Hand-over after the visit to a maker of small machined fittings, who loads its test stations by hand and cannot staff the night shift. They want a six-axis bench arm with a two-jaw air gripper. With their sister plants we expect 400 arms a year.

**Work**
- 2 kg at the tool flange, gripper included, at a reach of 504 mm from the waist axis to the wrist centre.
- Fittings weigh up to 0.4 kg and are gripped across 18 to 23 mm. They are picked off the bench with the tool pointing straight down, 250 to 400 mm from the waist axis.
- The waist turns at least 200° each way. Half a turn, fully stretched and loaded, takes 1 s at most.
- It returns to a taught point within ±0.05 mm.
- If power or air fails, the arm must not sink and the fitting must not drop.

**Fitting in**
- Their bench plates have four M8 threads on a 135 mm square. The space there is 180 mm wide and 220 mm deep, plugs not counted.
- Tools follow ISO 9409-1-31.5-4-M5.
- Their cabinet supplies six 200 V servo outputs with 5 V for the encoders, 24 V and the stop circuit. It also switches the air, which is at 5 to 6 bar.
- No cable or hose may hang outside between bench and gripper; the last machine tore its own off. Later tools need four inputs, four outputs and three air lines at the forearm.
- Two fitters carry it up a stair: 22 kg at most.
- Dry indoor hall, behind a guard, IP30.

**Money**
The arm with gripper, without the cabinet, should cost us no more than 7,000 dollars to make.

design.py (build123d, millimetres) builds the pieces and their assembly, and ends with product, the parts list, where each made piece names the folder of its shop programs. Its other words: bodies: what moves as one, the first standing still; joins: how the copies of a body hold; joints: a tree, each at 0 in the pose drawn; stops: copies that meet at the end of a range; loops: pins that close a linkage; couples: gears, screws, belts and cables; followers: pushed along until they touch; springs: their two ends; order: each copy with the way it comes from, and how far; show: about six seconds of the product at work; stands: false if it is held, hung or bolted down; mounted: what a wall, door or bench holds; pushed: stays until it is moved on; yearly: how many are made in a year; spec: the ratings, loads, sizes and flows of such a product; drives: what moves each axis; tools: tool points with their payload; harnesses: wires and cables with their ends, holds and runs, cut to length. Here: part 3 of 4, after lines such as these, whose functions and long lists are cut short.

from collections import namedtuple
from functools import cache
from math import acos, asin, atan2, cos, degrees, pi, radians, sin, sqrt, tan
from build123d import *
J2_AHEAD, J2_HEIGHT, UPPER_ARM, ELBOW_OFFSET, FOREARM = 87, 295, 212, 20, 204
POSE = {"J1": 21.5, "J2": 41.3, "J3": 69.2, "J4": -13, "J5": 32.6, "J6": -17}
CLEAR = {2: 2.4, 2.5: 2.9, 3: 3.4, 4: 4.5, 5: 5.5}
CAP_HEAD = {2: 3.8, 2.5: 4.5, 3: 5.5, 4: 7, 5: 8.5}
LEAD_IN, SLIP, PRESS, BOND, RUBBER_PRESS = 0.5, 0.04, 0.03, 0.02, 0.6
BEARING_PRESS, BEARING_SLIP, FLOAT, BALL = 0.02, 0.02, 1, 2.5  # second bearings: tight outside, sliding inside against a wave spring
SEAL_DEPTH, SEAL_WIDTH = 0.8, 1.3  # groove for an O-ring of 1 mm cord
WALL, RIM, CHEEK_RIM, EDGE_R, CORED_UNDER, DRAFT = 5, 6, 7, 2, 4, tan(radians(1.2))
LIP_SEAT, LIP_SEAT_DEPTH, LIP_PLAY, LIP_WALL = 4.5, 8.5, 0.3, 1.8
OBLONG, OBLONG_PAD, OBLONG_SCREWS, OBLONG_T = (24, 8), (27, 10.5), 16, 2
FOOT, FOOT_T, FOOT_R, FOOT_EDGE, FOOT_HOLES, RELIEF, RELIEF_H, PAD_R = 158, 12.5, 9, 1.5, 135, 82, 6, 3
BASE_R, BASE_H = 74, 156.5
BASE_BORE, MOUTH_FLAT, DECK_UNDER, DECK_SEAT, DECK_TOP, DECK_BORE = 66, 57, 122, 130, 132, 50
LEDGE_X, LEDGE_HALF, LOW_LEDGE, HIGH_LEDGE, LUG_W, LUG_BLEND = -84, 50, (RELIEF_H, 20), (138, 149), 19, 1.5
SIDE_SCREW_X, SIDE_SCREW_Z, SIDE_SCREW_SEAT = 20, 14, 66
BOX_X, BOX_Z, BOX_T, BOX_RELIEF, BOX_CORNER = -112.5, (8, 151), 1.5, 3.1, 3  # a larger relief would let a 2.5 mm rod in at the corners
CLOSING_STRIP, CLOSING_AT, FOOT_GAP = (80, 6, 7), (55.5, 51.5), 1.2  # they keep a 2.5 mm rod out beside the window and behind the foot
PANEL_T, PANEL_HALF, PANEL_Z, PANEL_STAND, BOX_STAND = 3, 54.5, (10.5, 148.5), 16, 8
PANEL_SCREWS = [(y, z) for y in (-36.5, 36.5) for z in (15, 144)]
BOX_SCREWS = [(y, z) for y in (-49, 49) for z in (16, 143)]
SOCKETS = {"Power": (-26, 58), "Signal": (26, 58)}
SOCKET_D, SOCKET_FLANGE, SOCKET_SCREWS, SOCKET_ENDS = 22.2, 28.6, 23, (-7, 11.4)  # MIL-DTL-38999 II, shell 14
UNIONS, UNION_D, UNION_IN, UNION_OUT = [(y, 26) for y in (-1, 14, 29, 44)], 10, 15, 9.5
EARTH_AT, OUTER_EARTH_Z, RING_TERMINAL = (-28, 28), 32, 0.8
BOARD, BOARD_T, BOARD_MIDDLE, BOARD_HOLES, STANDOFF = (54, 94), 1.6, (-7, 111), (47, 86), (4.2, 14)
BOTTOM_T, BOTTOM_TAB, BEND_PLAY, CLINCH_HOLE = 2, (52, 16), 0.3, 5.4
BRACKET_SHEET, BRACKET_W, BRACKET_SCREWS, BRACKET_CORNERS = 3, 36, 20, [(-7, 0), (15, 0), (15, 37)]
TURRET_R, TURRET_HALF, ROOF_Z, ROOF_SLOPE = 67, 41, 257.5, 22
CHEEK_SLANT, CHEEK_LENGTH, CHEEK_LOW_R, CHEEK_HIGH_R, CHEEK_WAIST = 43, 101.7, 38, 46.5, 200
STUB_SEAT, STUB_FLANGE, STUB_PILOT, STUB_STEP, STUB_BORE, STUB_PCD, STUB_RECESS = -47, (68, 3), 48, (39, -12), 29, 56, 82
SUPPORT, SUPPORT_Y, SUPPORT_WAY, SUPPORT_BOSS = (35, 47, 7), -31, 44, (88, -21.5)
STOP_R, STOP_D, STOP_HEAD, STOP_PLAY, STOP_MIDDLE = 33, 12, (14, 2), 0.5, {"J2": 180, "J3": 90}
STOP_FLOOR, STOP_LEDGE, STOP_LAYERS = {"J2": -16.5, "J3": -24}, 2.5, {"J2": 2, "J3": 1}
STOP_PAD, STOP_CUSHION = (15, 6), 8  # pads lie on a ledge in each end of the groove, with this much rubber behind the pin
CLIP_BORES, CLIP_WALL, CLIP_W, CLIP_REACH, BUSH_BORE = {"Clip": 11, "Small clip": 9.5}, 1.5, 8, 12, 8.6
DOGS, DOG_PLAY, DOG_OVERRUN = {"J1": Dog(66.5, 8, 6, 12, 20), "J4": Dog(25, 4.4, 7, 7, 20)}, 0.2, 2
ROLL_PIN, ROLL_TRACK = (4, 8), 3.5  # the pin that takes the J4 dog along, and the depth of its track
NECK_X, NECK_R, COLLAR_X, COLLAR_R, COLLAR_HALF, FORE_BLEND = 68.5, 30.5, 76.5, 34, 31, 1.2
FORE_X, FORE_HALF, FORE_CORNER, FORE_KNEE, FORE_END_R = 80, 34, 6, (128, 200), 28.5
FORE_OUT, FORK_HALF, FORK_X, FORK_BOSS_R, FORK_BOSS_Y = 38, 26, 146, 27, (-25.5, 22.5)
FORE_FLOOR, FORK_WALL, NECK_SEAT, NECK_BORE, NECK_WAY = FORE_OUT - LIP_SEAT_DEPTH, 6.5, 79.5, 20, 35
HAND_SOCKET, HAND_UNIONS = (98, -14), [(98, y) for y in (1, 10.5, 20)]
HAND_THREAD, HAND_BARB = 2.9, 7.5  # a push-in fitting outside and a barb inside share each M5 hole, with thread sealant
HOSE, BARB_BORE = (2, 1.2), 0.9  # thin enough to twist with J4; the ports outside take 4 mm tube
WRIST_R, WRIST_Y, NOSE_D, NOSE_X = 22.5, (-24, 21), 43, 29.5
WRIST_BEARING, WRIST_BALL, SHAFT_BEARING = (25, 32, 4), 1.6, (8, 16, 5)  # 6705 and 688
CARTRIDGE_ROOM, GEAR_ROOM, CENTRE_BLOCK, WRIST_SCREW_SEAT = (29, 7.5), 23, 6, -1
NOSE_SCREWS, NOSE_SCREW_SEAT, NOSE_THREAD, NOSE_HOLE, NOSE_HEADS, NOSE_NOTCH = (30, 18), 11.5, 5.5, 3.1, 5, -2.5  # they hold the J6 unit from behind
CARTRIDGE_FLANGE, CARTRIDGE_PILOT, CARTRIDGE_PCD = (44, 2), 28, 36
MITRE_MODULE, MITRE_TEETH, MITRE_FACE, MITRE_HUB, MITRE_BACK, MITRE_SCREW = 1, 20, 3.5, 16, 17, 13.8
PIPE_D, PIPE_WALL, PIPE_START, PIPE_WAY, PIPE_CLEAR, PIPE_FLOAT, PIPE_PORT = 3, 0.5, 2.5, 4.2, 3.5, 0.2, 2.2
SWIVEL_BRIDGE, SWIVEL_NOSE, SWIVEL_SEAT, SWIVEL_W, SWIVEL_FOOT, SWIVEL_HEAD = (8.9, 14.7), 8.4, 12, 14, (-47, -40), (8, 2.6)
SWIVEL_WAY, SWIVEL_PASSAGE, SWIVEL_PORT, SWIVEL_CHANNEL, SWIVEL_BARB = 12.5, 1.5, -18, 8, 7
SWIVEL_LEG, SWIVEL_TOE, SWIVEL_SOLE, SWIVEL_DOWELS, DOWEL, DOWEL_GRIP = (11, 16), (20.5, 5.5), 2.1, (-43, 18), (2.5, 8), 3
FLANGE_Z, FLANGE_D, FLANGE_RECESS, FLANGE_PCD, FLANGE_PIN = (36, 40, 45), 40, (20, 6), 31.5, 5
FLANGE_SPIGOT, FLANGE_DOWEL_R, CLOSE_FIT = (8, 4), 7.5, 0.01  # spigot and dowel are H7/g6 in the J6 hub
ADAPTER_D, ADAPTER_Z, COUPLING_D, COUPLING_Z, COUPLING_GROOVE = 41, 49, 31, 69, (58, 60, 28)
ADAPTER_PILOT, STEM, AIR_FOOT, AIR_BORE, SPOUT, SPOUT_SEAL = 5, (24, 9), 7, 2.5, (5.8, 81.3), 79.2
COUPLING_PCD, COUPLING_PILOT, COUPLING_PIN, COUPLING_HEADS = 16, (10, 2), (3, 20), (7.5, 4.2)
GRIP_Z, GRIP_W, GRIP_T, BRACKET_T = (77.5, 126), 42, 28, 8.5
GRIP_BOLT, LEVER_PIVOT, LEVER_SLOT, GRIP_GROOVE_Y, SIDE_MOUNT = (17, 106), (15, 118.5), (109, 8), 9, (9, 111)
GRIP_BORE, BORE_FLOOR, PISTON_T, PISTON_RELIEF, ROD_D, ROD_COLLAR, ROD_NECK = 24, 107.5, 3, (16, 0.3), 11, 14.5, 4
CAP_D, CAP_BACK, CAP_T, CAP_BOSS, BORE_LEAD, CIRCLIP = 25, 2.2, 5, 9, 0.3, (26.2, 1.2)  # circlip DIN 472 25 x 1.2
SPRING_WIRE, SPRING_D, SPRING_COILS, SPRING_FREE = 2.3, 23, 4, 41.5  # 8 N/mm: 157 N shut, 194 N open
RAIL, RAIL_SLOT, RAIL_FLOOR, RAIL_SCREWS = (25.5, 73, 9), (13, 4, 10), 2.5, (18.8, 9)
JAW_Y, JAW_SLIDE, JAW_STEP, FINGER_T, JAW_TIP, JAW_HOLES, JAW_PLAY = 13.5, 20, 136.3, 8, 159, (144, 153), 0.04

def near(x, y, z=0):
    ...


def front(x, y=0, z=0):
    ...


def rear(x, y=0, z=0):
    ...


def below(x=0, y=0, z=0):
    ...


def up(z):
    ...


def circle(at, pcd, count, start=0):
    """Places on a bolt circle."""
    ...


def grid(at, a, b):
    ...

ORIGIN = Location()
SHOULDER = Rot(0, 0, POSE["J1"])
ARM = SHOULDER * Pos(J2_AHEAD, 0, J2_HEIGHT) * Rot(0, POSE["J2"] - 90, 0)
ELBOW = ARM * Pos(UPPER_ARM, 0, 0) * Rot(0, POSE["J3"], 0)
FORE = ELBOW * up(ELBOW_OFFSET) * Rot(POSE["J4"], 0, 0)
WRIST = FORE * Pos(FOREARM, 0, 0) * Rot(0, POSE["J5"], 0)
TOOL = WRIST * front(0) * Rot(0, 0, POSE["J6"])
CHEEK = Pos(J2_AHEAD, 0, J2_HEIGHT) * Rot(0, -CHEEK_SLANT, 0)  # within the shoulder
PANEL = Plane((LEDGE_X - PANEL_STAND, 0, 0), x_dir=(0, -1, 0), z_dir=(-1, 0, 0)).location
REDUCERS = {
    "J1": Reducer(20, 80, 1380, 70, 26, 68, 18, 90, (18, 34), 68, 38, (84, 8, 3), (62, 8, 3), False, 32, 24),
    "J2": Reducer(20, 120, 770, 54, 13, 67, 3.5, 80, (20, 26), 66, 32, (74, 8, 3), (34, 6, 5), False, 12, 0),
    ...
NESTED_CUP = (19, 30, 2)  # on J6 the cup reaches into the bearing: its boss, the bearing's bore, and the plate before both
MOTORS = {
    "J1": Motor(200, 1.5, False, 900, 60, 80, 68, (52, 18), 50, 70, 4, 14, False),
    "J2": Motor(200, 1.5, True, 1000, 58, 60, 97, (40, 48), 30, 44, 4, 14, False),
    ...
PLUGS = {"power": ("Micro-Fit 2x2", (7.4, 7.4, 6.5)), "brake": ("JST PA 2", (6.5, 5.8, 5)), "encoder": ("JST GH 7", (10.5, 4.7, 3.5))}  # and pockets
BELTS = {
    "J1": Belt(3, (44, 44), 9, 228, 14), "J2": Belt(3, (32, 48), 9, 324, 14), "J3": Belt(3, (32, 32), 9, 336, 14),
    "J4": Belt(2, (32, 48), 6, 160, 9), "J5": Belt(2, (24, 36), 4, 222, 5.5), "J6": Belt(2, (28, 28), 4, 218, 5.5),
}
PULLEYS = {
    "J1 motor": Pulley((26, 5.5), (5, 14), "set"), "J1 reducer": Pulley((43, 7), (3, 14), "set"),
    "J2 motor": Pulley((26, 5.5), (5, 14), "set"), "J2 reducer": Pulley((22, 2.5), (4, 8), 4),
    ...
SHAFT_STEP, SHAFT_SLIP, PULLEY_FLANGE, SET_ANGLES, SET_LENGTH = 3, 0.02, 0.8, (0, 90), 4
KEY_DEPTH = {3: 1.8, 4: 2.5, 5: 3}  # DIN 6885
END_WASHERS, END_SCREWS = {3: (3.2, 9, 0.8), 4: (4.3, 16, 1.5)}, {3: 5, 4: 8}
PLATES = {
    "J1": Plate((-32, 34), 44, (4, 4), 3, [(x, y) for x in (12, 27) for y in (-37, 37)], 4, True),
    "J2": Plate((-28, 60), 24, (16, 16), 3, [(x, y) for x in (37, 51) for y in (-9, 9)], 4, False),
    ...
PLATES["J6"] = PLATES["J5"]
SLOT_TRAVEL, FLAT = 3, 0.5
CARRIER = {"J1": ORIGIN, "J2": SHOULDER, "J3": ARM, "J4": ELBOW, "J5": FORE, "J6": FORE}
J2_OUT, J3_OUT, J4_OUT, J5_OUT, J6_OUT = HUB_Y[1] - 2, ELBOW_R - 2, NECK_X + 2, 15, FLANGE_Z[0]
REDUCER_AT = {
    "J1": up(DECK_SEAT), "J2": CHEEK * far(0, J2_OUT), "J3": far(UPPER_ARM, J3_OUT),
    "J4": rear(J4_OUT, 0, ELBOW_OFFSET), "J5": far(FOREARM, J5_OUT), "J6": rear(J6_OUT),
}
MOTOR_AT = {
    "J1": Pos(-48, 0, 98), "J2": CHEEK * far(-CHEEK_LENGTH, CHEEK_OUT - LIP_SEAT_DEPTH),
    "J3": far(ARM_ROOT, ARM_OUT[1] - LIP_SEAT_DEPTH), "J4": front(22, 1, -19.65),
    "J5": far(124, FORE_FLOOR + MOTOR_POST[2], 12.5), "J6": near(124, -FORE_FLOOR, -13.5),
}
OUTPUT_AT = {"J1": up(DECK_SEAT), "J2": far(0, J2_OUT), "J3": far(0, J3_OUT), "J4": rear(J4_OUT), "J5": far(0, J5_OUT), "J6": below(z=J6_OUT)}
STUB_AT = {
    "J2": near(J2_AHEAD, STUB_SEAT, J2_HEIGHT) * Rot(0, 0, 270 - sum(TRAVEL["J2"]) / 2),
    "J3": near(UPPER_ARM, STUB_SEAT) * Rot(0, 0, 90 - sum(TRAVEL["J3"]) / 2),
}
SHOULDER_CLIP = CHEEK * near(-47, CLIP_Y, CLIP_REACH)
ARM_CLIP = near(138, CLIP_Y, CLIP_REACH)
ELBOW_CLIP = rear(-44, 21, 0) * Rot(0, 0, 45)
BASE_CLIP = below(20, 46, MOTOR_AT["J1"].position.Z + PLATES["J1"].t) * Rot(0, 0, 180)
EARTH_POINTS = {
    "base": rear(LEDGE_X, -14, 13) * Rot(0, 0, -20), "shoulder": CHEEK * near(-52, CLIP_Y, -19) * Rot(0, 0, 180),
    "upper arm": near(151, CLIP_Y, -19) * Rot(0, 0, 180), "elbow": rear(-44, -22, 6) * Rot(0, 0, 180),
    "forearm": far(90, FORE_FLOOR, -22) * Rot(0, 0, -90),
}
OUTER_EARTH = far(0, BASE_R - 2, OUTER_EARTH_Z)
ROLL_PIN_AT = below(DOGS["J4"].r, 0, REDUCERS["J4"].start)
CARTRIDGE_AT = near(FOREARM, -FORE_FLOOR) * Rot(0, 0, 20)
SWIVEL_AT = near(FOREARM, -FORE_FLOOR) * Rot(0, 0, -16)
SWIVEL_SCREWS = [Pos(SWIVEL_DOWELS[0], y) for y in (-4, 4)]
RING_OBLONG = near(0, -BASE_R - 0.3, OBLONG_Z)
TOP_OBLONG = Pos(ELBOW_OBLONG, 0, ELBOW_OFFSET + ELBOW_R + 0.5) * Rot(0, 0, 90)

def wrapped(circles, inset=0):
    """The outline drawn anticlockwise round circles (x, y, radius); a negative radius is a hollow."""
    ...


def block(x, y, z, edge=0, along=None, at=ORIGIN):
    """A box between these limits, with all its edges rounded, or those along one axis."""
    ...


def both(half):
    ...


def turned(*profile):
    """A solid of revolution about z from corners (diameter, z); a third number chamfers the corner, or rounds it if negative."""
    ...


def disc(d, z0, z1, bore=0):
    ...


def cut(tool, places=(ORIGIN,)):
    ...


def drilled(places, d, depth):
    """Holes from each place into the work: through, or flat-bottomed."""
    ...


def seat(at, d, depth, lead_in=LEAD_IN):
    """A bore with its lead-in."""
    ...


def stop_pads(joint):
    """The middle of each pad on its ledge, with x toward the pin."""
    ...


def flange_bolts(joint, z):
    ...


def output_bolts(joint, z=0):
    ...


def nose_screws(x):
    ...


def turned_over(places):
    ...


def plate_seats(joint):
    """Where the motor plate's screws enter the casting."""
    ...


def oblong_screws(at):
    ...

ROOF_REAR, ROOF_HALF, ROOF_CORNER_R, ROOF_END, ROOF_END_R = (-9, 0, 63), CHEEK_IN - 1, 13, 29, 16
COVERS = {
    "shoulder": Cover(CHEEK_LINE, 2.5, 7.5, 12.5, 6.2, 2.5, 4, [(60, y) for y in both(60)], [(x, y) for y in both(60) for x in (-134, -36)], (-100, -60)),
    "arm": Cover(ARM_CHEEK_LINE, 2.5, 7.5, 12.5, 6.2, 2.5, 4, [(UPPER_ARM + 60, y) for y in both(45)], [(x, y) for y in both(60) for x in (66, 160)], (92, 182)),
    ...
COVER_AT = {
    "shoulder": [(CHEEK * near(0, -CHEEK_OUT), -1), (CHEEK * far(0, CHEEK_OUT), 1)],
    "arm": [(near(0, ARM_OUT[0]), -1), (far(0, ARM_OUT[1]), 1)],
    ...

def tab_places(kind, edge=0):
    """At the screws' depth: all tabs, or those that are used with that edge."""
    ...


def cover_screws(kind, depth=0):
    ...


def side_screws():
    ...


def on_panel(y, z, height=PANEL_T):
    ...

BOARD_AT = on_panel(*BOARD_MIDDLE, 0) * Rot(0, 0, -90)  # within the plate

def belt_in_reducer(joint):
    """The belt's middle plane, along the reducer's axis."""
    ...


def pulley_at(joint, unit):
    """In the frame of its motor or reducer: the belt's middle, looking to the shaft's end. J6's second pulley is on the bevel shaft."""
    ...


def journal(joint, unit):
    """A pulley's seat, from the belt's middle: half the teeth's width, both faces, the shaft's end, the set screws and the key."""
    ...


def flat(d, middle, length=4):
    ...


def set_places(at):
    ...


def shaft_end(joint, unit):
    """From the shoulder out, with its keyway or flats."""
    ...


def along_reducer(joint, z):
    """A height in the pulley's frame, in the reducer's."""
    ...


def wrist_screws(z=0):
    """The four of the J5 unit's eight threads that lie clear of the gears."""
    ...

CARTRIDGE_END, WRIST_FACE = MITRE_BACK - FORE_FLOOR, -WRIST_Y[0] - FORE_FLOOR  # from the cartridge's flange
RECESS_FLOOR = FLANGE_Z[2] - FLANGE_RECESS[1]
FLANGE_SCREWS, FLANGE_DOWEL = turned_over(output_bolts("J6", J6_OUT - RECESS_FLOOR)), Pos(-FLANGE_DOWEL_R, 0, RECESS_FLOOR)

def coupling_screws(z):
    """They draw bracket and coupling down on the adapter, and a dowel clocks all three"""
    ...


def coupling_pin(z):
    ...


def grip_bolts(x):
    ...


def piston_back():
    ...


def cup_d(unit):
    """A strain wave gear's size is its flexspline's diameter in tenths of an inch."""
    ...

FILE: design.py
def make_reducer_ring(joint):
    """The flanged part: outer race of the crossed roller bearing, spline and rear cover."""
    u = REDUCERS[joint]
    body, (f0, f1), (pcd, count, d), bore = u.body_d - SLIP, u.flange, u.bolts, u.out_d + 0.2
    rollers, ridge = (u.start + u.race) / 2, min((u.race - u.start) / 3, 1.8)
    nose = [(u.flange_d, f0, 0.3)] if f0 == u.start else [(body, u.start, LEAD_IN), (body, f0), (u.flange_d, f0)]
    back, cup, way = u.gear_d - SLIP, cup_d(u) + 0.2, u.shaft + SHAFT_STEP + 0.1
    step, edge = u.race + (0.2 if cup < bore else -0.2), 2.5 if joint == "J5" else LEAD_IN
    with BuildPart() as ring:
        add(turned((bore, u.start), *nose, (u.flange_d, f1, 0.3), (back, f1), (back, u.length, edge), (way, u.length), (way, u.length - 2.5),
                   (cup, u.length - 2.5), (cup, step), (bore, step), (bore, rollers + ridge), (bore + 2 * ridge, rollers), (bore, rollers - ridge)))
        if joint == "J6":
            drilled(grid(up(u.length), *NOSE_SCREWS), d, NOSE_THREAD)
        else:
            drilled(circle(up(f1), pcd, count, 180 / count), CLEAR[d], f1 - f0)
        if u.sunk:
            drilled(circle(below(z=f0), pcd, count, 180 / count), CAP_HEAD[d] + 0.3, d + 0.2)
        if joint == "J4":
            drilled([ROLL_PIN_AT], ROLL_PIN[0] - PRESS, ROLL_PIN[1] - ROLL_TRACK)
    return ring.part


def make_reducer_hub(joint):
    """The inner race with its threads, and the thin spline."""
    u = REDUCERS[joint]
    d, cup, (pcd, count, screw) = u.out_d - SLIP, cup_d(u), u.out_bolts
    rollers, ridge = (u.start + u.race) / 2, min((u.race - u.start) / 3, 1.8)
    bore = {"J1": u.shaft + SHAFT_STEP + 0.1, "J6": PIPE_CLEAR}.get(joint, u.bore)
    with BuildPart() as hub:
        add(turned((bore, 0), (d, 0, LEAD_IN), (d, rollers - ridge), (d + 2 * ridge, rollers), (d, rollers + ridge), (d, u.race), (cup, u.race),
                (cup, u.length - 3), (cup - 1.2, u.length - 3), (cup - 1.2, u.race + 0.5), (bore, u.race + 0.5)))
        drilled(circle(below(), pcd, count, 180 / count), screw, hub_thread(joint))
        if joint == "J4":
            drilled([below()], NECK_BORE + 3, 1.5)
        if joint == "J6":
            boss, race, plate = NESTED_CUP
            cut(disc(race, plate, u.race, cup))
            cut(disc(cup - 1.2, plate, u.length, boss))
            seat(below(), FLANGE_SPIGOT[0], FLANGE_SPIGOT[1] + 0.2)
            drilled([below(-FLANGE_DOWEL_R)], DOWEL[0] + CLOSE_FIT, DOWEL[1] - DOWEL_GRIP + 0.6)
    return hub.part


def hub_thread(joint):
    return min(REDUCERS[joint].race - 0.5, 10)


def shaft_tip(joint):
    return pulley_at(joint, "reducer") * up(journal(joint, "reducer").end)


def make_wave_generator(joint):
    u, held = REDUCERS[joint], PULLEYS[f"{joint} reducer"].held
    shoulder = J6_OUT - MITRE_BACK if joint == "J6" else along_reducer(joint, journal(joint, "reducer").shoulder)
    with BuildPart() as shaft:
        add(disc(u.shaft + SHAFT_STEP, *sorted((shoulder, u.length - 1 if shoulder < 0 else u.race + 1))))
        add(disc(cup_d(u) - 1.4, u.length - 3 - u.size / 3, u.length - 3))
        if joint == "J6":
            d, end = u.shaft - SHAFT_SLIP, J6_OUT - CENTRE_BLOCK - 2.5
            add(turned((0, shoulder), (d, shoulder), (d, end, 0.3), (0, end)))
            cut(flat(u.shaft, 0), set_places(below(z=J6_OUT - MITRE_SCREW)))
        else:
            add(shaft_end(joint, "reducer"))
        if held in END_SCREWS:
            drilled([shaft_tip(joint)], held, END_SCREWS[held])
        if u.bore:
            cut(disc(u.bore, *both(2 * u.length)))
    return shaft.part


def motor_sockets(joint):
    """The mouth of each latched socket, with its row along x. The 24 V brake has one of its own."""
    m = MOTORS[joint]
    if m.side_plugs:
        heights = {"power": m.tail[1] - 2, "brake": 28, "encoder": 16 if m.brake else 7}
        places = {name: rear(-m.frame / 2, 0, z - m.length) * Rot(0, 0, 90) for name, z in heights.items()}
    else:
        places = {name: below(0, side * (m.tail[0] / 4 + m.brake), -m.length) for name, side in (("power", -1), ("brake", 0), ("encoder", 1))}
    return {name: at for name, at in places.items() if m.brake or name != "brake"}


def make_motor(joint):
    m = MOTORS[joint]
    stator, drum = m.tail[1] - m.length, m.frame * 0.5
    with BuildPart() as motor:
        with BuildSketch():
            Rectangle(m.frame, m.frame)
            Circle(m.corner / 2, mode=Mode.INTERSECT)
        extrude(amount=-m.length if m.side_plugs else stator)
        add(turned((0, -m.length), (m.tail[0], -m.length, 1), (m.tail[0], stator), (0, stator)))
        add(turned((0, 0), (m.pilot, 0), (m.pilot, 2, 0.3), (0, 2)))
        drilled([up(2)], m.shaft + SHAFT_STEP + 0.1, 2 - stator)
        drilled([up(-7)], drum + 1, -stator - 11)
        drilled(circle(ORIGIN, m.pcd, 4, 45), m.screw, 2.5 * m.screw)
        for name, at in motor_sockets(joint).items():
            length, width, depth = PLUGS[name][1]
            cut(block(both(length / 2), both(width / 2), (-depth, 0)), [at])
    return motor.part


def make_rotor(joint):
    m, shoulder = MOTORS[joint], BELTS[joint].stand + journal(joint, "motor").shoulder
    stator, drum, d = m.tail[1] - m.length, m.frame * 0.5, m.shaft + SHAFT_STEP
    with BuildPart() as rotor:
        add(turned((0, stator + 0.5), (d, stator + 0.5), (d, stator + 4.2), (drum, stator + 4.2), (drum, -7.2), (d, -7.2), (d, shoulder), (0, shoulder)))
        add(shaft_end(joint, "motor"))
    return rotor.part

def pulley_tip(pitch, teeth):
    """Outside radius of a GT pulley."""
    return pitch * (teeth / (2 * pi) - 0.127)


def pulley_threads(joint, unit):
    (hub, _), _, held = PULLEYS[f"{joint} {unit}"]
    return [at * front(hub / 2) for at in set_places(up(journal(joint, unit).screws)) if held == "set"]


def make_pulley(joint, unit):
    """Round GT grooves, unbroken; the motor's pulley has the flanges."""
    belt, ((hub, _), key, held), j = BELTS[joint], PULLEYS[f"{joint} {unit}"], journal(joint, unit)
    teeth = belt.teeth[unit == "reducer"]
    tip, d = pulley_tip(belt.pitch, teeth), j.d
    with BuildPart() as bore:
        add(turned((0, j.shoulder), (d + 0.6, j.shoulder), (d, j.shoulder + 0.3), (d, j.face), (0, j.face)))
        if key:
            add(block((0, d / 2 + key[0] - KEY_DEPTH[key[0]] + 0.2), both(key[0] / 2 + 0.01), (j.shoulder, j.face)))
        elif held != "set":
            cut(flat(j.d + SHAFT_SLIP, 0, j.face - j.shoulder))
    with BuildPart() as pulley:
        with BuildSketch():
            Circle(tip)
            with PolarLocations(tip - 0.1 * belt.pitch, teeth):
                Circle(0.29 * belt.pitch, mode=Mode.SUBTRACT)
        extrude(amount=j.half, both=True)
        if unit == "motor":
            add([at * disc(2 * tip + belt.pitch + 0.5, j.half, j.half + PULLEY_FLANGE) for at in (ORIGIN, below())])
        if hub:
            add(disc(hub, *((j.shoulder, -j.half) if j.screws < 0 else (j.half, j.face))))
        cut(bore.part)
        if held == "set":
            drilled(pulley_threads(joint, unit), 3, hub / 2)
        if held in END_WASHERS:
            drilled([up(j.face)], END_WASHERS[held][1] + 1, 2 * END_WASHERS[held][2])
    return pulley.part


def make_key(width, length):
    with BuildPart() as key:
        with BuildSketch():
            SlotOverall(length, width)
        extrude(amount=width)
    return key.part


def belt_plane(joint):
    """The middle of the motor pulley, with x toward that of the reducer pulley, in the carrying link; and the distance between them."""
    first = MOTOR_AT[joint] * up(BELTS[joint].stand)
    second = near(FOREARM, -FORE_FLOOR - BELTS[joint].stand) if joint == "J6" else REDUCER_AT[joint] * up(belt_in_reducer(joint))
    way = second.position - first.position
    return Plane(first.position, x_dir=way, z_dir=first.z_axis.direction).location, way.length


def make_belt(joint):
    belt = BELTS[joint]
    line = [(x, 0, pulley_tip(belt.pitch, teeth)) for x, teeth in zip((0, belt_plane(joint)[1]), belt.teeth)]
    with BuildPart() as loop:
        extrude(wrapped(line, -0.38 * belt.pitch), belt.width / 2, both=True)
        extrude(wrapped(line), belt.width, both=True, mode=Mode.SUBTRACT)
    return loop.part


def mitre_threads():
    return [at * front(MITRE_HUB / 2) for at in set_places(up(MITRE_SCREW))]


def make_mitre_gear():
    """The pitch cone's apex is the origin."""
    cone = MITRE_MODULE * MITRE_TEETH / sqrt(2)
    toe, base = 1 - MITRE_FACE / cone, cone * cos(radians(20))

    def heel(height, side=0):
        pressure = acos(min(base / (cone + height), 1))
        angle = side * ((pi * MITRE_MODULE / 2 - 0.1) / (2 * cone) + tan(radians(20)) - radians(20) - tan(pressure) + pressure)
        out = (cone + height) * cos(angle) - cone
        return Vector((cone + out) / sqrt(2), (cone + height) * sin(angle), (cone - out) / sqrt(2))

    heights = [MITRE_MODULE * h for h in (-1.6, -0.6, 0, 0.5, 1)]
    section = [heel(h, -1) for h in heights] + [heel(h, 1) for h in heights[::-1]]
    root = heel(-1.25 * MITRE_MODULE)
    with BuildPart() as tooth:
        loft([Face(Wire.make_polygon([p * size for p in section])) for size in (1, toe)], ruled=True)
    with BuildPart() as gear:
        add(turned((0, root.Z * toe - 0.1), (2 * root.X * toe - 0.2, root.Z * toe - 0.1), (2 * root.X + 0.2, root.Z + 0.1), (2 * root.X - 1, root.Z + 0.8),
                (MITRE_HUB, root.Z + 0.8),
                   (MITRE_HUB, MITRE_BACK - 0.8), (10, MITRE_BACK - 0.8), (10, MITRE_BACK), (0, MITRE_BACK)))
        with PolarLocations(0, MITRE_TEETH):
            add(tooth.part)
        drilled([up(MITRE_BACK)], SHAFT_BEARING[0], MITRE_BACK)
        drilled(mitre_threads(), 3, MITRE_HUB / 2)
    return gear.part


def make_ring(bore, d, height):
    with BuildPart() as ring:
        add(disc(d, 0, height, bore))
    return ring.part


def make_gripper_spring():
    """Closed and ground ends: solid at 13.8, and 17.4 long with the jaws open."""
    return make_ring(SPRING_D - 2 * SPRING_WIRE, SPRING_D, BORE_FLOOR - piston_back() - PISTON_T)


def make_inner_ring(bore, d, width, balls=0):
    race = round(bore + 0.32 * (d - bore), 1)
    with BuildPart() as ring:
        add(disc(race, 0, width, bore))
        if balls:
            with Locations(up(width / 2)):
                Torus(race / 2, balls / 2)
    return ring.part


def make_outer_ring(bore, d, width, balls=0):
    race = round(bore + 0.32 * (d - bore), 1)
    with BuildPart() as ring:
        add(turned((race + 0.3, 0), (d, 0, 0.3), (d, width, 0.3), (race + 0.3, width)))
        if balls:
            with Locations(up(width / 2)):
                Torus(race / 2, balls / 2 + BEARING_SLIP, mode=Mode.SUBTRACT)
    return ring.part


def make_wave_spring(bore, d):
    waves, strip, steps = 4, 0.3, 8
    with BuildPart() as wave:
        for k in range(steps + 1):
            with BuildSketch(Plane.XZ.rotated((0, 0, 360 / waves * k / steps))):
                with Locations(((bore + d) / 4, FLOAT / 2 + ((FLOAT - strip) / 2 + 0.1) * cos(2 * pi * k / steps))):
                    Rectangle((d - bore) / 2, strip)
        loft()
    with BuildPart() as spring:
        with PolarLocations(0, waves):
            add(wave.part)
    return spring.part


def make_circlip():
    d, t = CIRCLIP
    with BuildPart() as clip:
        with BuildSketch():
            Circle(d / 2)
            with Locations((0.5, 0)):
                Circle(d / 2 - 2, mode=Mode.SUBTRACT)
            with Locations(*[(d / 2 - 3, y) for y in both(4)]):
                Circle(1.9)
                Circle(1, mode=Mode.SUBTRACT)
            with Locations((d / 2, 0)):
                Rectangle(d, 5, mode=Mode.SUBTRACT)
        extrude(amount=t)
    return clip.part


def make_o_ring(bore, cord):
    with BuildPart() as ring:
        Torus((bore + cord) / 2, cord / 2)
    return ring.part


def make_dowel(d, length):
    with BuildPart() as pin:
        add(turned((0, 0), (d, 0, 0.3), (d, length, 0.3), (0, length)))
    return pin.part


def hexagon(flats, z0, z1):
    with BuildPart() as bar:
        with BuildSketch(Plane.XY.offset(z0)):
            RegularPolygon(flats / 2, 6, major_radius=False)
        extrude(amount=z1 - z0)
    return bar.part


def make_screw(kind, d, length):
    head, key = {
        "Cap": ([(d, 0), (CAP_HEAD[d], 0), (CAP_HEAD[d], d, 0.09 * d), (0, d)], 0.8 * d),
        "Button": ([(d, 0), (1.9 * d, 0), (1.9 * d, 0.1 * d), (1.6 * d, 0.33 * d), (0.9 * d, 0.55 * d), (0, 0.55 * d)], 0.63 * d),
        "Sunk": ([(d, -0.62 * d), (2.24 * d, 0), (0, 0)], 0.63 * d),
        "Set": ([(d, 0), (0, 0)], 0.5 * d),
        "Low": ([(d, 0), (1.4 * d, 0), (1.4 * d, 0.3 * d), (0, 0.3 * d)], 0.6 * d),
        "Pan": ([(d, 0), (2 * d, 0), (2 * d, 0.775 * d, -0.4 * d), (0, 0.775 * d)], 0),
    }[kind]
    top = head[-1][1]
    with BuildPart() as screw:
        add(turned((0, -length), (d, -length, 0.12 * d), *head))
        if key:
            cut(hexagon(key, top - 0.45 * d, top))
        else:
            cut(block(both(0.55 * d), both(0.12 * d), (top - 0.5 * d, top)), [Rot(0, 0, 45), Rot(0, 0, 135)])
    return screw.part


def make_earth_stud():
    with BuildPart() as stud:
        add(turned((0, 0), (4, 0), (4, 10, LEAD_IN), (0, 10)))
    return stud.part


def make_nut(d, flats, height):
    with BuildPart() as nut:
        add(hexagon(flats, 0, height))
        drilled([up(height)], d, height)
    return nut.part


def make_clinch_nut():
    with BuildPart() as nut:
        add(turned((4, -0.9), (CLINCH_HOLE, -0.9), (CLINCH_HOLE, 0), (7.9, 0), (7.9, 2), (4, 2)))
    return nut.part


def make_insert():
    with BuildPart() as insert:
        add(disc(4, -4, 0, 3))
    return insert.part


def make_clip(bore):
    """Rubber-lined P-clip; its screw is at the origin, and the bundle runs along x."""
    r = bore / 2 + CLIP_WALL
    with BuildPart() as clip:
        add(front(0, -CLIP_REACH, r) * disc(2 * r, *both(CLIP_W / 2)))
        add(block(both(CLIP_W / 2), (-CLIP_REACH, 4), (0, CLIP_WALL - 0.1)))
        drilled([front(CLIP_W / 2, -CLIP_REACH, r)], bore, CLIP_W)
        drilled([up(CLIP_WALL)], CLEAR[3], CLIP_WALL)
    return clip.part


def make_socket():
    """Crimp contacts behind a sealing grommet. Mounted from behind the plate, so that it comes out with the harness."""
    back, tip = SOCKET_ENDS
    with BuildPart() as socket:
        add(block(both(SOCKET_FLANGE / 2), both(SOCKET_FLANGE / 2), (-3, 0), 2.5, Axis.Z))
        add(turned((0, back), (20, back), (20, 0), (SOCKET_D, 0), (SOCKET_D, tip, LEAD_IN), (19, tip), (19, 3), (0, 3)))
        add(block((8.5, 10), both(1), (3, tip - 1)))  # key
        drilled(grid(ORIGIN, SOCKET_SCREWS, SOCKET_SCREWS), 2.5, 3)
    return socket.part


def make_base_union():
    """Push-in at both ends."""
    inner, neck = -PANEL_T - UNION_IN, UNION_OUT - 1.5
    with BuildPart() as union:
        add(hexagon(12, 0, 6))
        add(turned((0, inner), (8.5, inner), (8.5, -8), (UNION_D, -8), (UNION_D, 0), (7, 0), (7, neck), (9.5, neck), (9.5, UNION_OUT), (0, UNION_OUT)))
        drilled([up(UNION_OUT)], 1.5, UNION_OUT - inner)
        drilled([up(UNION_OUT)], 4, 13)
        drilled([below(z=inner)], HOSE[0], 9)
    return union.part


def make_hand_union():
    with BuildPart() as union:
        add(hexagon(7, 0, 4))
        add(turned((0, -HAND_THREAD), (5, -HAND_THREAD), (5, 0), (6.5, 0), (6.5, 7.5), (7.8, 7.5), (7.8, 9), (0, 9)))
        drilled([up(9)], 2.5, 20)
        drilled([up(9)], 4, 7)
    return union.part


def make_barb(d, thread, flats, length):
    """The hose is pushed 5 mm on, over a 1.8 ridge."""
    root = length - 5
    with BuildPart() as barb:
        add(hexagon(flats, 0, root))
        add(turned((0, -thread), (d, -thread), (d, 0), (1.5, 0), (1.5, root + 2), (1.8, root + 2), (HOSE[1], length), (0, length)))
        drilled([up(length)], BARB_BORE, length + thread)
    return barb.part


def make_hand_socket():
    with BuildPart() as socket:
        add(hexagon(14, 0, 2.5))
        add(turned((0, -RIM), (12, -RIM), (12, 6), (9, 6), (9, 0), (0, 0)))
    return socket.part


def make_spacer(d, flats, length):
    """Male and female."""
    with BuildPart() as spacer:
        add(hexagon(flats, 0, length))
        add(disc(d, -2 * d, 0))
        drilled([up(length)], d, 2 * d)
    return spacer.part


def make_earth_screw():
    """With a captive toothed washer."""
    with BuildPart() as screw:
        add(up(0.4) * make_screw("Pan", 3, 8))
        add(disc(6.2, 0, 0.4))
    return screw.part


def make_blanking_plug():
    with BuildPart() as plug:
        add(turned((0, 0), (NECK_WAY - 2.4, 0), (NECK_WAY - 2.4, -FORK_WALL - 0.7), (NECK_WAY - 0.4, -FORK_WALL - 0.7), (NECK_WAY + 1.2, -FORK_WALL),
                (NECK_WAY + RUBBER_PRESS, -FORK_WALL), (NECK_WAY + RUBBER_PRESS, 0), (NECK_WAY + 4, 0), (NECK_WAY + 4, 1.2), (0, 1.2)))
    return plug.part


# ---------------------------------------------------------------- where each copy sits, in the order of assembly

LINKS = ["base", "shoulder", "upper arm", "elbow", "forearm", "wrist", "tool"]
JOINTS = list(POSE)
ON, MOVES = dict(zip(JOINTS, LINKS)), dict(zip(JOINTS, LINKS[1:]))
FRAME = dict(zip(LINKS, (ORIGIN, SHOULDER, ARM, ELBOW, FORE, WRIST, TOOL)))
PLACES, BODIES, JOINS, SCREWS, STEPS = {}, {link: [] for link in LINKS}, [], {}, [[]]


def xyz(v):
    return [round(c, 8) for c in v]


def outward(at, sign=1):
    return xyz(at.z_axis.direction * sign)


def place(name, body, at):
    PLACES.setdefault(name, []).append(at)
    BODIES.setdefault(body, []).append(f"{name}-{len(PLACES[name])}")
    return BODIES[body][-1]


def put(copies, way=None, travel=30):
    STEPS[-1].append({"put": copies, "from": way, "travel": travel} if way and STEPS[-1] else {"put": copies})


def fit(name, body, places, travel=30, join=None):
    """Copies that come in along their own z, from below if travel is negative; join is (copy, how)."""
    ways = {}
    for at in places:
        ways.setdefault(tuple(outward(at, 1 if travel > 0 else -1)), []).append(last := place(name, body, at))
        if join:
            JOINS.append([last, *join])
    for way, copies in ways.items():
        put(copies, list(way), abs(travel))
    return last


def screws(kind, d, length, body, places, travel=0):
    SCREWS[name := f"{kind} screw M{d}x{length}"] = (kind, d, length)
    return fit(name, body, places, travel or length + 12 * (kind == "Set") + 2)


def aside():
    STEPS.append([])


def bring(group, way, travel):
    """Brings in what was built aside."""
    steps = STEPS.pop()
    STEPS[-1].append({"group": group, "steps": steps})
    put([f"@{group}"], way, travel)


def set_screws(body, at, *radii):
    """Two, square to each other, with their tips at these radii."""
    screws("Set", 3, SET_LENGTH, body, [turn * front(r + SET_LENGTH) for turn, r in zip(set_places(at), radii)])


def fit_pulley(joint, unit, body, unit_at):
    (_, key, held), j, at = PULLEYS[f"{joint} {unit}"], journal(joint, unit), unit_at * pulley_at(joint, unit)
    if key:
        fit(f"Key {key[0]}x{key[1]}", body, [at * j.key_at], 6)
    shaft = f"{joint} rotor-1" if unit == "motor" else "Bevel shaft-1"
    fit(f"{joint} {unit} pulley", body, [at], join=(shaft, "glue") if held == "bond" else None)
    if held == "set":
        set_screws(body, at * up(j.screws), *((j.d / 2 + key[0] - KEY_DEPTH[key[0]], j.d / 2) if key else [j.d / 2 - FLAT] * 2))
    if held in END_WASHERS:
        t = END_WASHERS[held][2]
        fit(f"End washer M{held}", body, [at * up(j.face - 2 * t)], 6)
        screws("Button", held, END_SCREWS[held], body, [at * up(j.face - t)])


def fit_mitre_gear(body, at):
    fit("Mitre gear", body, [at], -20)
    set_screws(body, at * up(MITRE_SCREW), *[SHAFT_BEARING[0] / 2 - FLAT] * 2)


def fit_reducer(joint, way=None, turn=0):
    at = FRAME[ON[joint]] * REDUCER_AT[joint]
    ring, hub = (MOVES[joint], ON[joint]) if joint == "J1" else (ON[joint], MOVES[joint])
    put([place(f"{joint} reducer ring", ring, at), place(f"{joint} reducer hub", hub, at),
            place(f"{joint} wave generator", f"{joint} input", at * Rot(0, 0, turn))], way, 90)
    if joint != "J6":
        fit_pulley(joint, "reducer", f"{joint} input", at)


def fit_motor(joint, way=None, travel=120):
    link = "forearm" if joint == "J6" else ON[joint]
    motor, plate, at = MOTORS[joint], PLATES[joint], CARRIER[joint] * MOTOR_AT[joint]
    aside()
    put([place(f"{joint} motor", link, at), place(f"{joint} rotor", f"{joint} rotor", at)])
    fit("Wrist motor plate" if link == "forearm" else f"{joint} motor plate", link, [at])
    screws(*(("Sunk", 2, 6) if motor.screw == 2 else ("Cap", 4, 10)), link, circle(at * up(plate.t), motor.pcd, 4, 45))
    fit_pulley(joint, "motor", f"{joint} rotor", at)
    bring(f"{joint} drive", way or outward(at, -1 if plate.from_behind else 1), travel)
    seats = [CARRIER[joint] * seat_at * up(plate.t) for seat_at in plate_seats(joint)]
    if plate.screw == 4:
        fit("Washer M4", link, seats, 6)
        screws("Cap", 4, 10, link, [seat_at * up(0.8) for seat_at in seats])
    else:
        screws("Button", 3, 8, link, seats)
    STEPS[-1].append({"put": [place(f"{joint} belt", link, CARRIER[joint] * belt_plane(joint)[0])], "in_place": "wound"})


def fit_bearing(name, at, housing, body, inner_body, travel=20, how="press"):
    outer, inner = place(f"{name} outer ring", body, at), place(f"{name} inner ring", inner_body, at)
    put([outer, inner], outward(at), travel)
    JOINS.append([outer, housing, how])
    return inner


def fit_gland(body, at, host):
    fit("Pipe seal", body, [at * up(SEAL_WIDTH / 2)])
    fit("Swivel head", body, [at], join=(host, "press"))


def fit_fork_joint(joint, link, way):
    """J2 and J3: the link goes between the cheeks, the reducer in from the far side and bearing and stub from the near."""
    fork, moves, unit = ON[joint], MOVES[joint], REDUCERS[joint]
    stub_at, bearing_at = FRAME[fork] * STUB_AT[joint], FRAME[moves] * near(0, SUPPORT_Y + SUPPORT[2])
    aside()
    fit(link, moves, [FRAME[moves]])
    for layer in range(STOP_LAYERS[joint]):
        fit("Stop pad", moves, [FRAME[moves] * at * up(layer * STOP_PAD[1]) for at in stop_pads(joint)], 16, (f"{link}-1", "glue"))
    bring(moves, way, 160)
    aside()
    fit_reducer(joint)
    bring(f"{joint} unit", outward(stub_at, -1), 70)
    screws("Cap", 3, 12, fork, [FRAME[fork] * at for at in flange_bolts(joint, unit.flange[1])])
    web = RIM if joint == "J2" else WALL
    screws("Cap", unit.out_bolts[2], 14 if joint == "J2" else 12, moves, [FRAME[moves] * at for at in turned_over(output_bolts(joint, -web))], 110)
    fit_bearing("Support", bearing_at, f"{link}-1", moves, fork, 60)
    fit("Long stop pin" if joint == "J2" else "Stop pin", fork, [stub_at * below(STOP_R)], -40)
    aside()
    fit("Stub", fork, [stub_at])
    fit("Support wave spring", fork, [stub_at * up(STUB_SEAT - SUPPORT_Y)], -15)
    bring(f"{joint} stub", outward(stub_at), 50)
    screws("Button", 3, 10, fork, circle(stub_at * up(STUB_FLANGE[1]), STUB_PCD, 4, 45))


def fit_covers(name, kind, body, proud=0):
    for at, edge in COVER_AT[kind]:
        aside()
        cover = fit(name, body, [FRAME[body] * at], join=(f"{body.capitalize()}-1", "snap") if COVERS[kind].hooks else None)
        # The inserts stand out as far as the rim, so that the screws don't draw the cover off its hooks. Knurled, and set with heat
        fit("Insert M3", body, [FRAME[body] * at * tab * up(-LIP_SEAT - 0.06) for tab in tab_places(kind, edge)], 12, (cover, "press"))
        bring(cover.lower(), outward(FRAME[body] * at), 40)
    screws("Sunk", 3, 14 if proud else 8, body, [FRAME[body] * p for p in cover_screws(kind, -proud)])


# Waist
fit("Base", "base", [ORIGIN])
fit("J1 dog", "J1 dog", [up(BASE_H - DOGS["J1"].depth + SLIP)], 15)
aside()
fit("Shoulder", "shoulder", [SHOULDER])
fit("Waist sleeve", "shoulder", [REDUCER_AT["J1"]], -40, ("Shoulder-1", "press"))
fit_reducer("J1", [0, 0, -1])
PLACES["J1 reducer ring"][0] = SHOULDER * REDUCER_AT["J1"]
screws("Cap", 3, 22, "shoulder", [SHOULDER * at for at in turned_over(flange_bolts("J1", REDUCERS["J1"].flange[0]))])
bring("shoulder", [0, 0, 1], 80)
screws("Cap", 3, 16, "base", turned_over(output_bolts("J1", DECK_UNDER - DECK_SEAT)))
fit_motor("J1", [-1, 0, 0])

# Shoulder and elbow
fit_fork_joint("J2", "Upper arm", xyz(ARM.x_axis.direction))
fit_motor("J2")
fit_fork_joint("J3", "Elbow", xyz(ARM.x_axis.direction))
fit_motor("J3")
aside()
fit_reducer("J4")
fit("Roll pin", "elbow", [ELBOW * REDUCER_AT["J4"] * ROLL_PIN_AT * up(ROLL_TRACK - ROLL_PIN[1])], 10, ("J4 reducer ring-1", "press"))
bring("J4 unit", xyz(ELBOW.x_axis.direction), 60)
screws("Cap", 2.5, 10, "elbow", [ELBOW * at for at in turned_over(flange_bolts("J4", REDUCERS["J4"].flange[0] + 2.7))])
fit_motor("J4")

# Forearm and wrist
fit("Roll sleeve", "forearm", [FORE * OUTPUT_AT["J4"]], -60, ("J4 reducer hub-1", "press"))
aside()
fit("Forearm", "forearm", [FORE])
fit("Dowel", "forearm", [FORE * SWIVEL_AT * Pos(x, 0, -DOWEL_GRIP) for x in SWIVEL_DOWELS], 15, ("Forearm-1", "press"))
fit("J4 dog", "J4 dog", [FORE * rear(NECK_X + DOGS["J4"].depth - SLIP) * Rot(0, 0, 180)], 10)  # grease holds it meanwhile
for barb_at in HAND_UNIONS:  # through the open side
    STEPS[-1].append({"put": [place("Hand barb", "forearm", FORE * below(*barb_at, FORE_HALF - RIM))],
                      "path": [xyz(FORE.z_axis.direction * -6), xyz(FORE.y_axis.direction * 60)]})
bring("forearm", xyz(FORE.x_axis.direction), 30)
screws("Cap", 3, 16, "forearm", [FORE * at for at in turned_over(output_bolts("J4", J4_OUT - NECK_SEAT))])
fit("Cable bush", "forearm", [FORE * front(J4_OUT + 1)], 20, ("Forearm-1", "press"))
fit("Blanking plug", "forearm", [FORE * front(FORK_X)], 15, ("Forearm-1", "press"))
aside()
fit("Wrist housing", "wrist", [WRIST])
fit("Tool pipe", "wrist", [WRIST * front(0)], 40, ("Wrist housing-1", "press"))
fit_gland("wrist", WRIST * near(0, SWIVEL_HEAD[1] - CENTRE_BLOCK), "Wrist housing-1")
fit_bearing("Wrist", WRIST * near(0, WRIST_Y[0] + WRIST_BEARING[2]), "Wrist housing-1", "wrist", "forearm")
aside()
HALF_TOOTH = 180 / MITRE_TEETH
fit_reducer("J6", turn=-HALF_TOOTH)
fit_mitre_gear("J6 input", WRIST * front(0) * Rot(0, 0, 180 + HALF_TOOTH))
bring("J6 unit", outward(TOOL), 40)
screws("Cap", 2.5, 10, "wrist", [WRIST * at for at in nose_screws(NOSE_SCREW_SEAT)], 40)
bring("wrist", xyz(FORE.x_axis.direction), 70)
aside()
fit_reducer("J5")
bring("J5 unit", xyz(FORE.y_axis.direction), 40)
screws("Cap", 2, 8, "forearm", [FORE * at for at in flange_bolts("J5", REDUCERS["J5"].flange[1])])
screws("Cap", 3, 22, "wrist", [WRIST * at for at in turned_over(wrist_screws(WRIST_SCREW_SEAT - J5_OUT))])
aside()
fit("Cartridge", "forearm", [FORE * CARTRIDGE_AT])
fit("Wrist wave spring", "forearm", [FORE * CARTRIDGE_AT * up(WRIST_FACE)], -15)
SHAFT_INNERS = [fit_bearing("Shaft", FORE * CARTRIDGE_AT * at, "Cartridge-1", "forearm", "bevel shaft", how="glue")
                for at in (up(CARTRIDGE_FLANGE[1] - SHAFT_BEARING[2]), below(z=CARTRIDGE_END + SHAFT_BEARING[2]))]
fit("Bevel shaft", "bevel shaft", [WRIST * near(0, -FORE_FLOOR)], 40)
JOINS += [[inner, "Bevel shaft-1", "glue"] for inner in SHAFT_INNERS]
fit_mitre_gear("bevel shaft", WRIST * near(0, 0))
fit_pulley("J6", "reducer", "bevel shaft", WRIST * near(0, -FORE_FLOOR))
bring("cartridge", outward(FORE * CARTRIDGE_AT), 50)
screws("Button", 2.5, 6, "forearm", circle(FORE * CARTRIDGE_AT * up(CARTRIDGE_FLANGE[1]), CARTRIDGE_PCD, 3))
for axis in JOINTS[1:]:
    PLACES[f"{axis} reducer hub"][0] = FRAME[MOVES[axis]] * OUTPUT_AT[axis]
fit_motor("J5", travel=90)
fit_motor("J6", travel=90)

# The air's way through the wrist
SWIVEL = FORE * SWIVEL_AT
fit("Pitch pipe", "forearm", [SWIVEL * up(-FORE_FLOOR)], 45)
aside()
fit("Swivel block", "forearm", [SWIVEL])
fit("Barb", "forearm", [SWIVEL * rear(SWIVEL_PORT, 0, SWIVEL_WAY) * Rot(0, 0, 30)], 10)
fit_gland("forearm", SWIVEL * below(z=SWIVEL_NOSE + SWIVEL_HEAD[1]), "Swivel block-1")
bring("swivel", outward(SWIVEL), 50)
screws("Cap", 2, 12, "forearm", [SWIVEL * at * up(SWIVEL_BRIDGE[0] - 0.3) for at in SWIVEL_SCREWS])

# Flange and gripper
aside()
fit("Tool flange", "tool", [TOOL])
fit("Dowel", "tool", [TOOL * FLANGE_DOWEL * up(-DOWEL[1] - 0.1)], -15, ("Tool flange-1", "press"))
fit("Pipe seal", "tool", [TOOL * up(J6_OUT - FLANGE_SPIGOT[1] + SEAL_WIDTH / 2)], -10)
bring("flange", outward(TOOL), 30)
screws("Sunk", 3, 8, "tool", [TOOL * at for at in FLANGE_SCREWS])
aside()
fit("Adapter", "tool", [TOOL])
fit("Flange pin", "tool", [TOOL * Pos(FLANGE_PCD / 2, 0, FLANGE_Z[2] - 6.2)], -15, ("Adapter-1", "press"))
fit("Pipe seal", "tool", [TOOL * up(RECESS_FLOOR + 0.38)], -10)
fit("Spout seal", "tool", [TOOL * up(SPOUT_SEAL + SEAL_WIDTH / 2)], 10)
bring("adapter", outward(TOOL), 30)
screws("Low", 5, 10, "tool", circle(TOOL * up(ADAPTER_Z - 1.7), FLANGE_PCD, 4, 45))
fit("Coupling", "tool", [TOOL], 40)
fit("Coupling pin", "tool", [TOOL * coupling_pin(COUPLING_Z + 5 - COUPLING_PIN[1])], 30, ("Coupling-1", "press"))
fit("Gripper bracket", "tool", [TOOL])
screws("Cap", 4, 25, "tool", [TOOL * at for at in coupling_screws(GRIP_Z[0] - COUPLING_HEADS[1])])
aside()
fit("Piston", "piston", [TOOL])
fit("Bore seal", "piston", [TOOL * up(piston_back() + PISTON_T / 2)], -10)
fit("Gripper spring", "tool", [TOOL * up(piston_back() + PISTON_T)], 45)
fit("Gripper body", "tool", [TOOL], 50)
aside()
fit("Cylinder cap", "tool", [TOOL * up(GRIP_Z[0])])
fit("Cap seal", "tool", [TOOL * up(GRIP_Z[0] + (CAP_BACK + CAP_T) / 2)], 10)
bring("cylinder cap", outward(TOOL, -1), 10)
fit("Circlip", "tool", [TOOL * up(GRIP_Z[0] + CAP_BACK - CIRCLIP[1])], -10, ("Gripper body-1", "snap"))
SIDES = {"far": TOOL, "near": TOOL * Rot(0, 0, 180)}
for side, half_at in SIDES.items():
    put([place("Lever", f"{side} lever", half_at * Plane((0, *LEVER_PIVOT), x_dir=(0, -1, 0), z_dir=(-1, 0, 0)).location)], xyz(half_at.y_axis.direction))
    fit("Lever pin", "tool", [half_at * front(-13, *LEVER_PIVOT)], 30, ("Gripper body-1", "press"))
bring("gripper", outward(TOOL), 60)
screws("Button", 4, 20, "tool", [TOOL * at for at in grip_bolts(-GRIP_T / 2 - BRACKET_T)])
aside()
fit("Rail", "tool", [TOOL])
for side, half_at in SIDES.items():
    put([place("Jaw", f"{side} jaw", half_at * Pos(0, JAW_Y))], xyz(half_at.y_axis.direction), 40)
bring("rail", outward(TOOL), 20)
screws("Cap", 2.5, 12, "tool", grid(TOOL * up(GRIP_Z[1] + RAIL[2] - 2.6), *RAIL_SCREWS))

# Sockets, board and clips
fit("Hand union", "forearm", [FORE * Pos(*at, FORE_HALF) for at in HAND_UNIONS], 15)
fit("Hand socket", "forearm", [FORE * Pos(*HAND_SOCKET, FORE_HALF)], 15)
fit("Panel spacer", "base", [rear(LEDGE_X, y, z) for y, z in PANEL_SCREWS], 10)
CLIPS = [("base", BASE_CLIP), ("shoulder", SHOULDER_CLIP), ("upper arm", ARM_CLIP), ("elbow", ELBOW_CLIP)]
for link, clip_at in CLIPS:
    LAST_CLIP = fit("Small clip" if link == "elbow" else "Clip", link, [FRAME[link] * clip_at], 20)
for link, clip_at in CLIPS:  # the harness is laid in the open clips, and the base's is screwed shut from below
    screws("Button", 3, 8, link, [FRAME[link] * clip_at * up(CLIP_WALL - 0.1)])
for link, earth_at in EARTH_POINTS.items():
    fit("Earth screw", link, [FRAME[link] * earth_at * up(RING_TERMINAL)], 10)
aside()
fit("Connector plate", "base", [PANEL])
EARTH = PANEL * on_panel(*EARTH_AT, 0) * below()

fit("Earth stud", "base", [EARTH * up(-PANEL_T)], -15, ("Connector plate-1", "press"))
fit("Board spacer", "base", turned_over(grid(PANEL * BOARD_AT * up(PANEL_T), *BOARD_HOLES)), -20, ("Connector plate-1", "press"))
for socket_name, socket_at in SOCKETS.items():
    fit(f"{socket_name} socket", "base", [PANEL * on_panel(*socket_at, 0)], -30)
    screws("Sunk", 2.5, 6, "base", grid(PANEL * on_panel(*socket_at), SOCKET_SCREWS, SOCKET_SCREWS))
fit("Base union", "base", [PANEL * on_panel(*at) for at in UNIONS])
fit("Union nut", "base", [PANEL * on_panel(*at, 0) * below() for at in UNIONS], 20)
for earth_piece, height in (("Earth lock washer", 2 * RING_TERMINAL), ("Earth nut", 2 * RING_TERMINAL + 0.5)):
    fit(earth_piece, "base", [EARTH * up(height)], 15)
BOARD_BACK = PANEL * BOARD_AT * up(PANEL_T - STANDOFF[1] - BOARD_T)
fit("Battery board", "base", [BOARD_BACK], -30)
screws("Button", 3, 8, "base", turned_over(grid(BOARD_BACK, *BOARD_HOLES)))
fit("Box spacer", "base", [PANEL * on_panel(*at) for at in BOX_SCREWS], 10)
bring("connector plate", [-1, 0, 0], 20)
screws("Cap", 4, 10, "base", [PANEL * on_panel(*at) for at in PANEL_SCREWS])
fit("Earth lock washer", "base", [OUTER_EARTH], 10)
screws("Pan", 4, 8, "base", [OUTER_EARTH * up(0.5)])
aside()
fit("Bottom plate", "base", [up(RELIEF_H)])
fit("Clinch nut", "base", [at * below(z=MOUTH_FLAT - BEND_PLAY - BOTTOM_T - SIDE_SCREW_SEAT) for at in side_screws()], 10, ("Bottom plate-1", "press"))
fit("Cable bracket", "base", [up(RELIEF_H + BOTTOM_T) * Rot(0, 0, 180)])
screws("Cap", 3, 5, "base", [below(0, y, RELIEF_H) for y in both(BRACKET_SCREWS / 2)])
bring("bottom plate", [0, 0, -1], 90)
screws("Pan", 4, 14, "base", side_screws())

# Covers
for link, oblong_at in (("shoulder", RING_OBLONG), ("elbow", TOP_OBLONG)):
    fit("Oblong plate", link, [FRAME[link] * oblong_at], 10)
    screws("Sunk", 2, 5, link, oblong_screws(FRAME[link] * oblong_at * up(OBLONG_T)))
aside()
fit("Connector box", "base", [ORIGIN])
fit("Closing strip", "base", [front(BOX_X + BOX_T, y, CLOSING_AT[1]) for y in both(CLOSING_AT[0])], 15, ("Connector box-1", "glue"))
bring("connector box", [-1, 0, 0], 80)
screws("Button", 3, 5, "base", [rear(BOX_X, y, z) for y, z in BOX_SCREWS])
fit_covers("Roof cover", "roof", "shoulder", TURRET_HALF - ROOF_HALF)
fit_covers("Shoulder cover", "shoulder", "shoulder")
fit_covers("Arm cover", "arm", "upper arm")
fit_covers("Elbow cap", "elbow", "elbow")
fit_covers("Forearm cover", "forearm", "forearm")
fit_covers("Forearm drive cover", "drive", "forearm")


def copies(name, piece):
    return [at * piece for at in PLACES[name]]


# ---------------------------------------------------------------- harness
# The controller stands apart, on 230 V single phase. Through the two sockets it gives:
# - 200 V three-phase from one amplifier for each motor: 1.5, 1.5, 0.9, 0.5, 0.4 and 0.4 A, three times that at peak (power socket, outer ring)
# - earth (power socket, middle ring, which parts the phases from the brakes)
# - 24 V, 0.3 A from one output for each of the brakes of J2, J3 and J5 (power socket, inner ring)
# - 5 V, 0.5 A for the six encoders, fused on the battery board; each has a twisted RS-485 pair to its amplifier (signal socket)
# - 24 V, 1 A, four inputs and four outputs for the hand socket (signal socket)
# All encoder cores and hand signals run in screened cables, whose screens are earthed through the signal socket.
# The size 22D contacts take AWG22 at most, so two of them bring the earth to the plate's stud. From a second ring there a 0.75 mm2 lead
# bonds base, shoulder, upper arm, elbow and forearm in turn, in twin-crimp rings; each motor has an earth core besides.
# The board's 3.6 V cells keep the encoders' counts. The stop button, on the controller, opens the amplifiers' contactors and drops the brakes.
# Air, 5 bar: three lines end on the forearm, the fourth opens the gripper against its spring, through the swivel and the wrist's pipes.
# Across each joint the bundle is left untied and greased. J1's twist is shared by a free loop round the front of the base.
# J4's is shared by a free turn round its axis, in the elbow's rear end, and 125 mm along it; nothing in the bundle is over 2.1 across.

ENCODER_RAILS = ("+5V", "GND", "VBAT", "SCREEN")
FEED_NETS = ("+5V_IN", "GND", "BAT_SENSE", "SCREEN")
HAND_CABLES = [[supply, *[f"HAND_{way}{k}" for k in range(1, 5)], "SCREEN"] for supply, way in (("HAND_24V", "IN"), ("HAND_0V", "OUT"))]
HAND_NETS = [net for cable in HAND_CABLES for net in cable]
FEED_PIN = 3 * len(MOTORS) + 1  # on the signal socket, after the encoders' pairs
HAND_PIN = FEED_PIN + len(FEED_NETS)
HAND_PLUG, HAND_CUPS = FORE * Pos(98, -24, -2), FORE * below(*HAND_SOCKET, FORE_HALF - RIM)
HEAVY_WIRE, POWER_WIRE, SIGNAL_WIRE = "AWG24 PTFE flex 600 V", "AWG26 PTFE flex 600 V", "AWG28 PTFE flex 600 V"
EARTH_WIRE, EARTH_FEED = "0.75 mm2 PTFE flex 600 V green-yellow", "AWG22 PTFE flex 600 V green-yellow"
AMPS = {"+5V_IN": 0.5, "+5V": 0.08, "GND": 0.5, "HAND_24V": 1, "HAND_0V": 1, "SCREEN": 0}


def led(frame, *points):
    return [[round(c, 1) for c in (frame * Pos(*p)).position] for p in points]


def wire_end(copy, by, at, **more):
    return {"on": copy, "by": by, "at": xyz(at.position), "out": outward(at), "row": xyz(at.x_axis.direction), **more}


def ring_end(copy, d, at):
    return wire_end(copy, f"ring M{d}", at * front(0), row=outward(at))


def inline_plug(at, other):
    return {"by": f"PicoBlade {len(HAND_NETS)}", "at": xyz(at.position), "out": outward(at), "row": xyz(at.x_axis.direction), "body": "forearm", "mates": other}


def hold(at, **how):
    return {**how, "at": xyz(at.position), "along": outward(at)}


def socket_back(name):
    """37 contacts, in rings from the outside in."""
    at = PANEL * on_panel(*SOCKETS[name], SOCKET_ENDS[0]) * below()
    contacts = [contact for pcd, number in ((14, 18), (9.2, 12), (4.6, 6), (0, 1)) for contact in circle(at, pcd, number)]
    return wire_end(f"{name} socket-1", "mould", at, pins={str(k + 1): xyz(contact.position) for k, contact in enumerate(contacts)})


def harness_ends():
    ends = {
        "power": socket_back("Power"), "signal": socket_back("Signal"),
        "supply earth": ring_end("Earth stud-1", 4, EARTH),
        "plate earth": ring_end("Earth stud-1", 4, EARTH * up(RING_TERMINAL) * Rot(0, 0, 180)),
        **{f"{link} earth": ring_end(f"Earth screw-{k}", 3, FRAME[link] * at) for k, (link, at) in enumerate(EARTH_POINTS.items(), 1)},
        "feed": {"board": "Battery board-1", "ref": "J1"}, "rails": {"board": "Battery board-1", "ref": "J2"},
        "hand": inline_plug(HAND_PLUG * below(), "Hand.plug"),
        "air out 4": wire_end("Barb-1", "fitting", SWIVEL * rear(SWIVEL_PORT - SWIVEL_BARB, 0, SWIVEL_WAY)),
        **{f"air out {k}": wire_end(f"Hand barb-{k}", "fitting", at * up(HAND_BARB)) for k, at in enumerate(PLACES["Hand barb"], 1)},
        **{f"air in {k}": wire_end(f"Base union-{k}", "fitting", PANEL * on_panel(*at, -UNION_IN) * below()) for k, at in enumerate(UNIONS, 1)},
    }
    for joint in MOTORS:
        for name, at in motor_sockets(joint).items():
            ends[f"{joint} {name}"] = wire_end(f"{joint} motor-1", PLUGS[name][0], CARRIER[joint] * MOTOR_AT[joint] * at)
    for name in ("J5 power", "J6 power", "hand"):  # their crimped contacts are drawn through J4 first
        ends[name]["fitted_in_place"] = True
    return ends


def harness_wires():
    phases, earths, brakes, wires = iter(range(1, 19)), iter(range(19, 31)), iter(range(31, 37)), []
    for joint, motor in MOTORS.items():
        size = HEAVY_WIRE if motor.amps > 1 else POWER_WIRE
        for pin, (phase, colour) in enumerate(zip("UVW", ("red", "white", "black")), 1):
            wires.append([f"{joint}_{phase}", f"power.{next(phases)}", f"{joint} power.{pin}", f"{size} {colour}", motor.amps])
        wires.append(["PE", f"power.{next(earths)}", f"{joint} power.4", f"{size} green-yellow"])
        for pin, (sign, colour) in enumerate([("+", "yellow"), ("-", "blue")] * motor.brake, 1):
            wires.append([f"{joint}_BRAKE{sign}", f"power.{next(brakes)}", f"{joint} brake.{pin}", f"{POWER_WIRE} {colour}", 0.3])
    for k, (nets, colour) in enumerate(zip(HAND_CABLES, ("brown", "blue"))):
        wires.append([nets[0], f"signal.{HAND_PIN + 6 * k}", f"hand.{6 * k + 1}", f"{POWER_WIRE} {colour}", AMPS[nets[0]]])
    wires += [["PE", f"power.{next(earths)}", "supply earth.1", EARTH_FEED] for _ in range(2)]
    chain = [f"{link} earth.1" for link in ("plate", *EARTH_POINTS)]
    return wires + [["PE", a, b, EARTH_WIRE] for a, b in zip(chain, chain[1:])]


def screened(d, start, end, nets, first, second, kind="screened robot cable"):
    """A cable between two rows of pins that start at first and second; its last core is the screen's drain."""
    colours = ("red", "black", "orange", "blue", "violet")[:len(nets) - 1] + ("grey",)
    return {"kind": f"{len(nets)}x0.08 {kind}", "d": d, "from": start, "to": end,
            "cores": [[net, str(first + k), str(second + k), colour, AMPS.get(net, 0.05)] for k, (net, colour) in enumerate(zip(nets, colours))]}


def harness_cables():
    return [
        *[screened(1.7, "signal", f"{joint} encoder", (f"{joint}_SD+", f"{joint}_SD-", "SCREEN"), 3 * k + 1, 5, "screened twisted pair robot cable")
          for k, joint in enumerate(MOTORS)],
        *[screened(2, "rails", f"{joint} encoder", ENCODER_RAILS, 4 * k + 1, 1) for k, joint in enumerate(MOTORS)],
        screened(2, "signal", "feed", FEED_NETS, FEED_PIN, 1),
        *[screened(2.1, "signal", "hand", nets[1:], HAND_PIN + 6 * k + 1, 6 * k + 2) for k, nets in enumerate(HAND_CABLES)],
        *[{"kind": f"PU hose {HOSE[0]}x{HOSE[1]}", "d": HOSE[0], "from": f"air in {k}", "to": f"air out {k}"} for k in range(1, 5)],
    ]


CLIP_EYES = {f"{name}-{k}": at * front(0, -CLIP_REACH, bore / 2 + CLIP_WALL) for name, bore in CLIP_BORES.items() for k, at in enumerate(PLACES[name], 1)}
J2_MOTOR = SHOULDER * CHEEK * Pos(-CHEEK_LENGTH, 0)
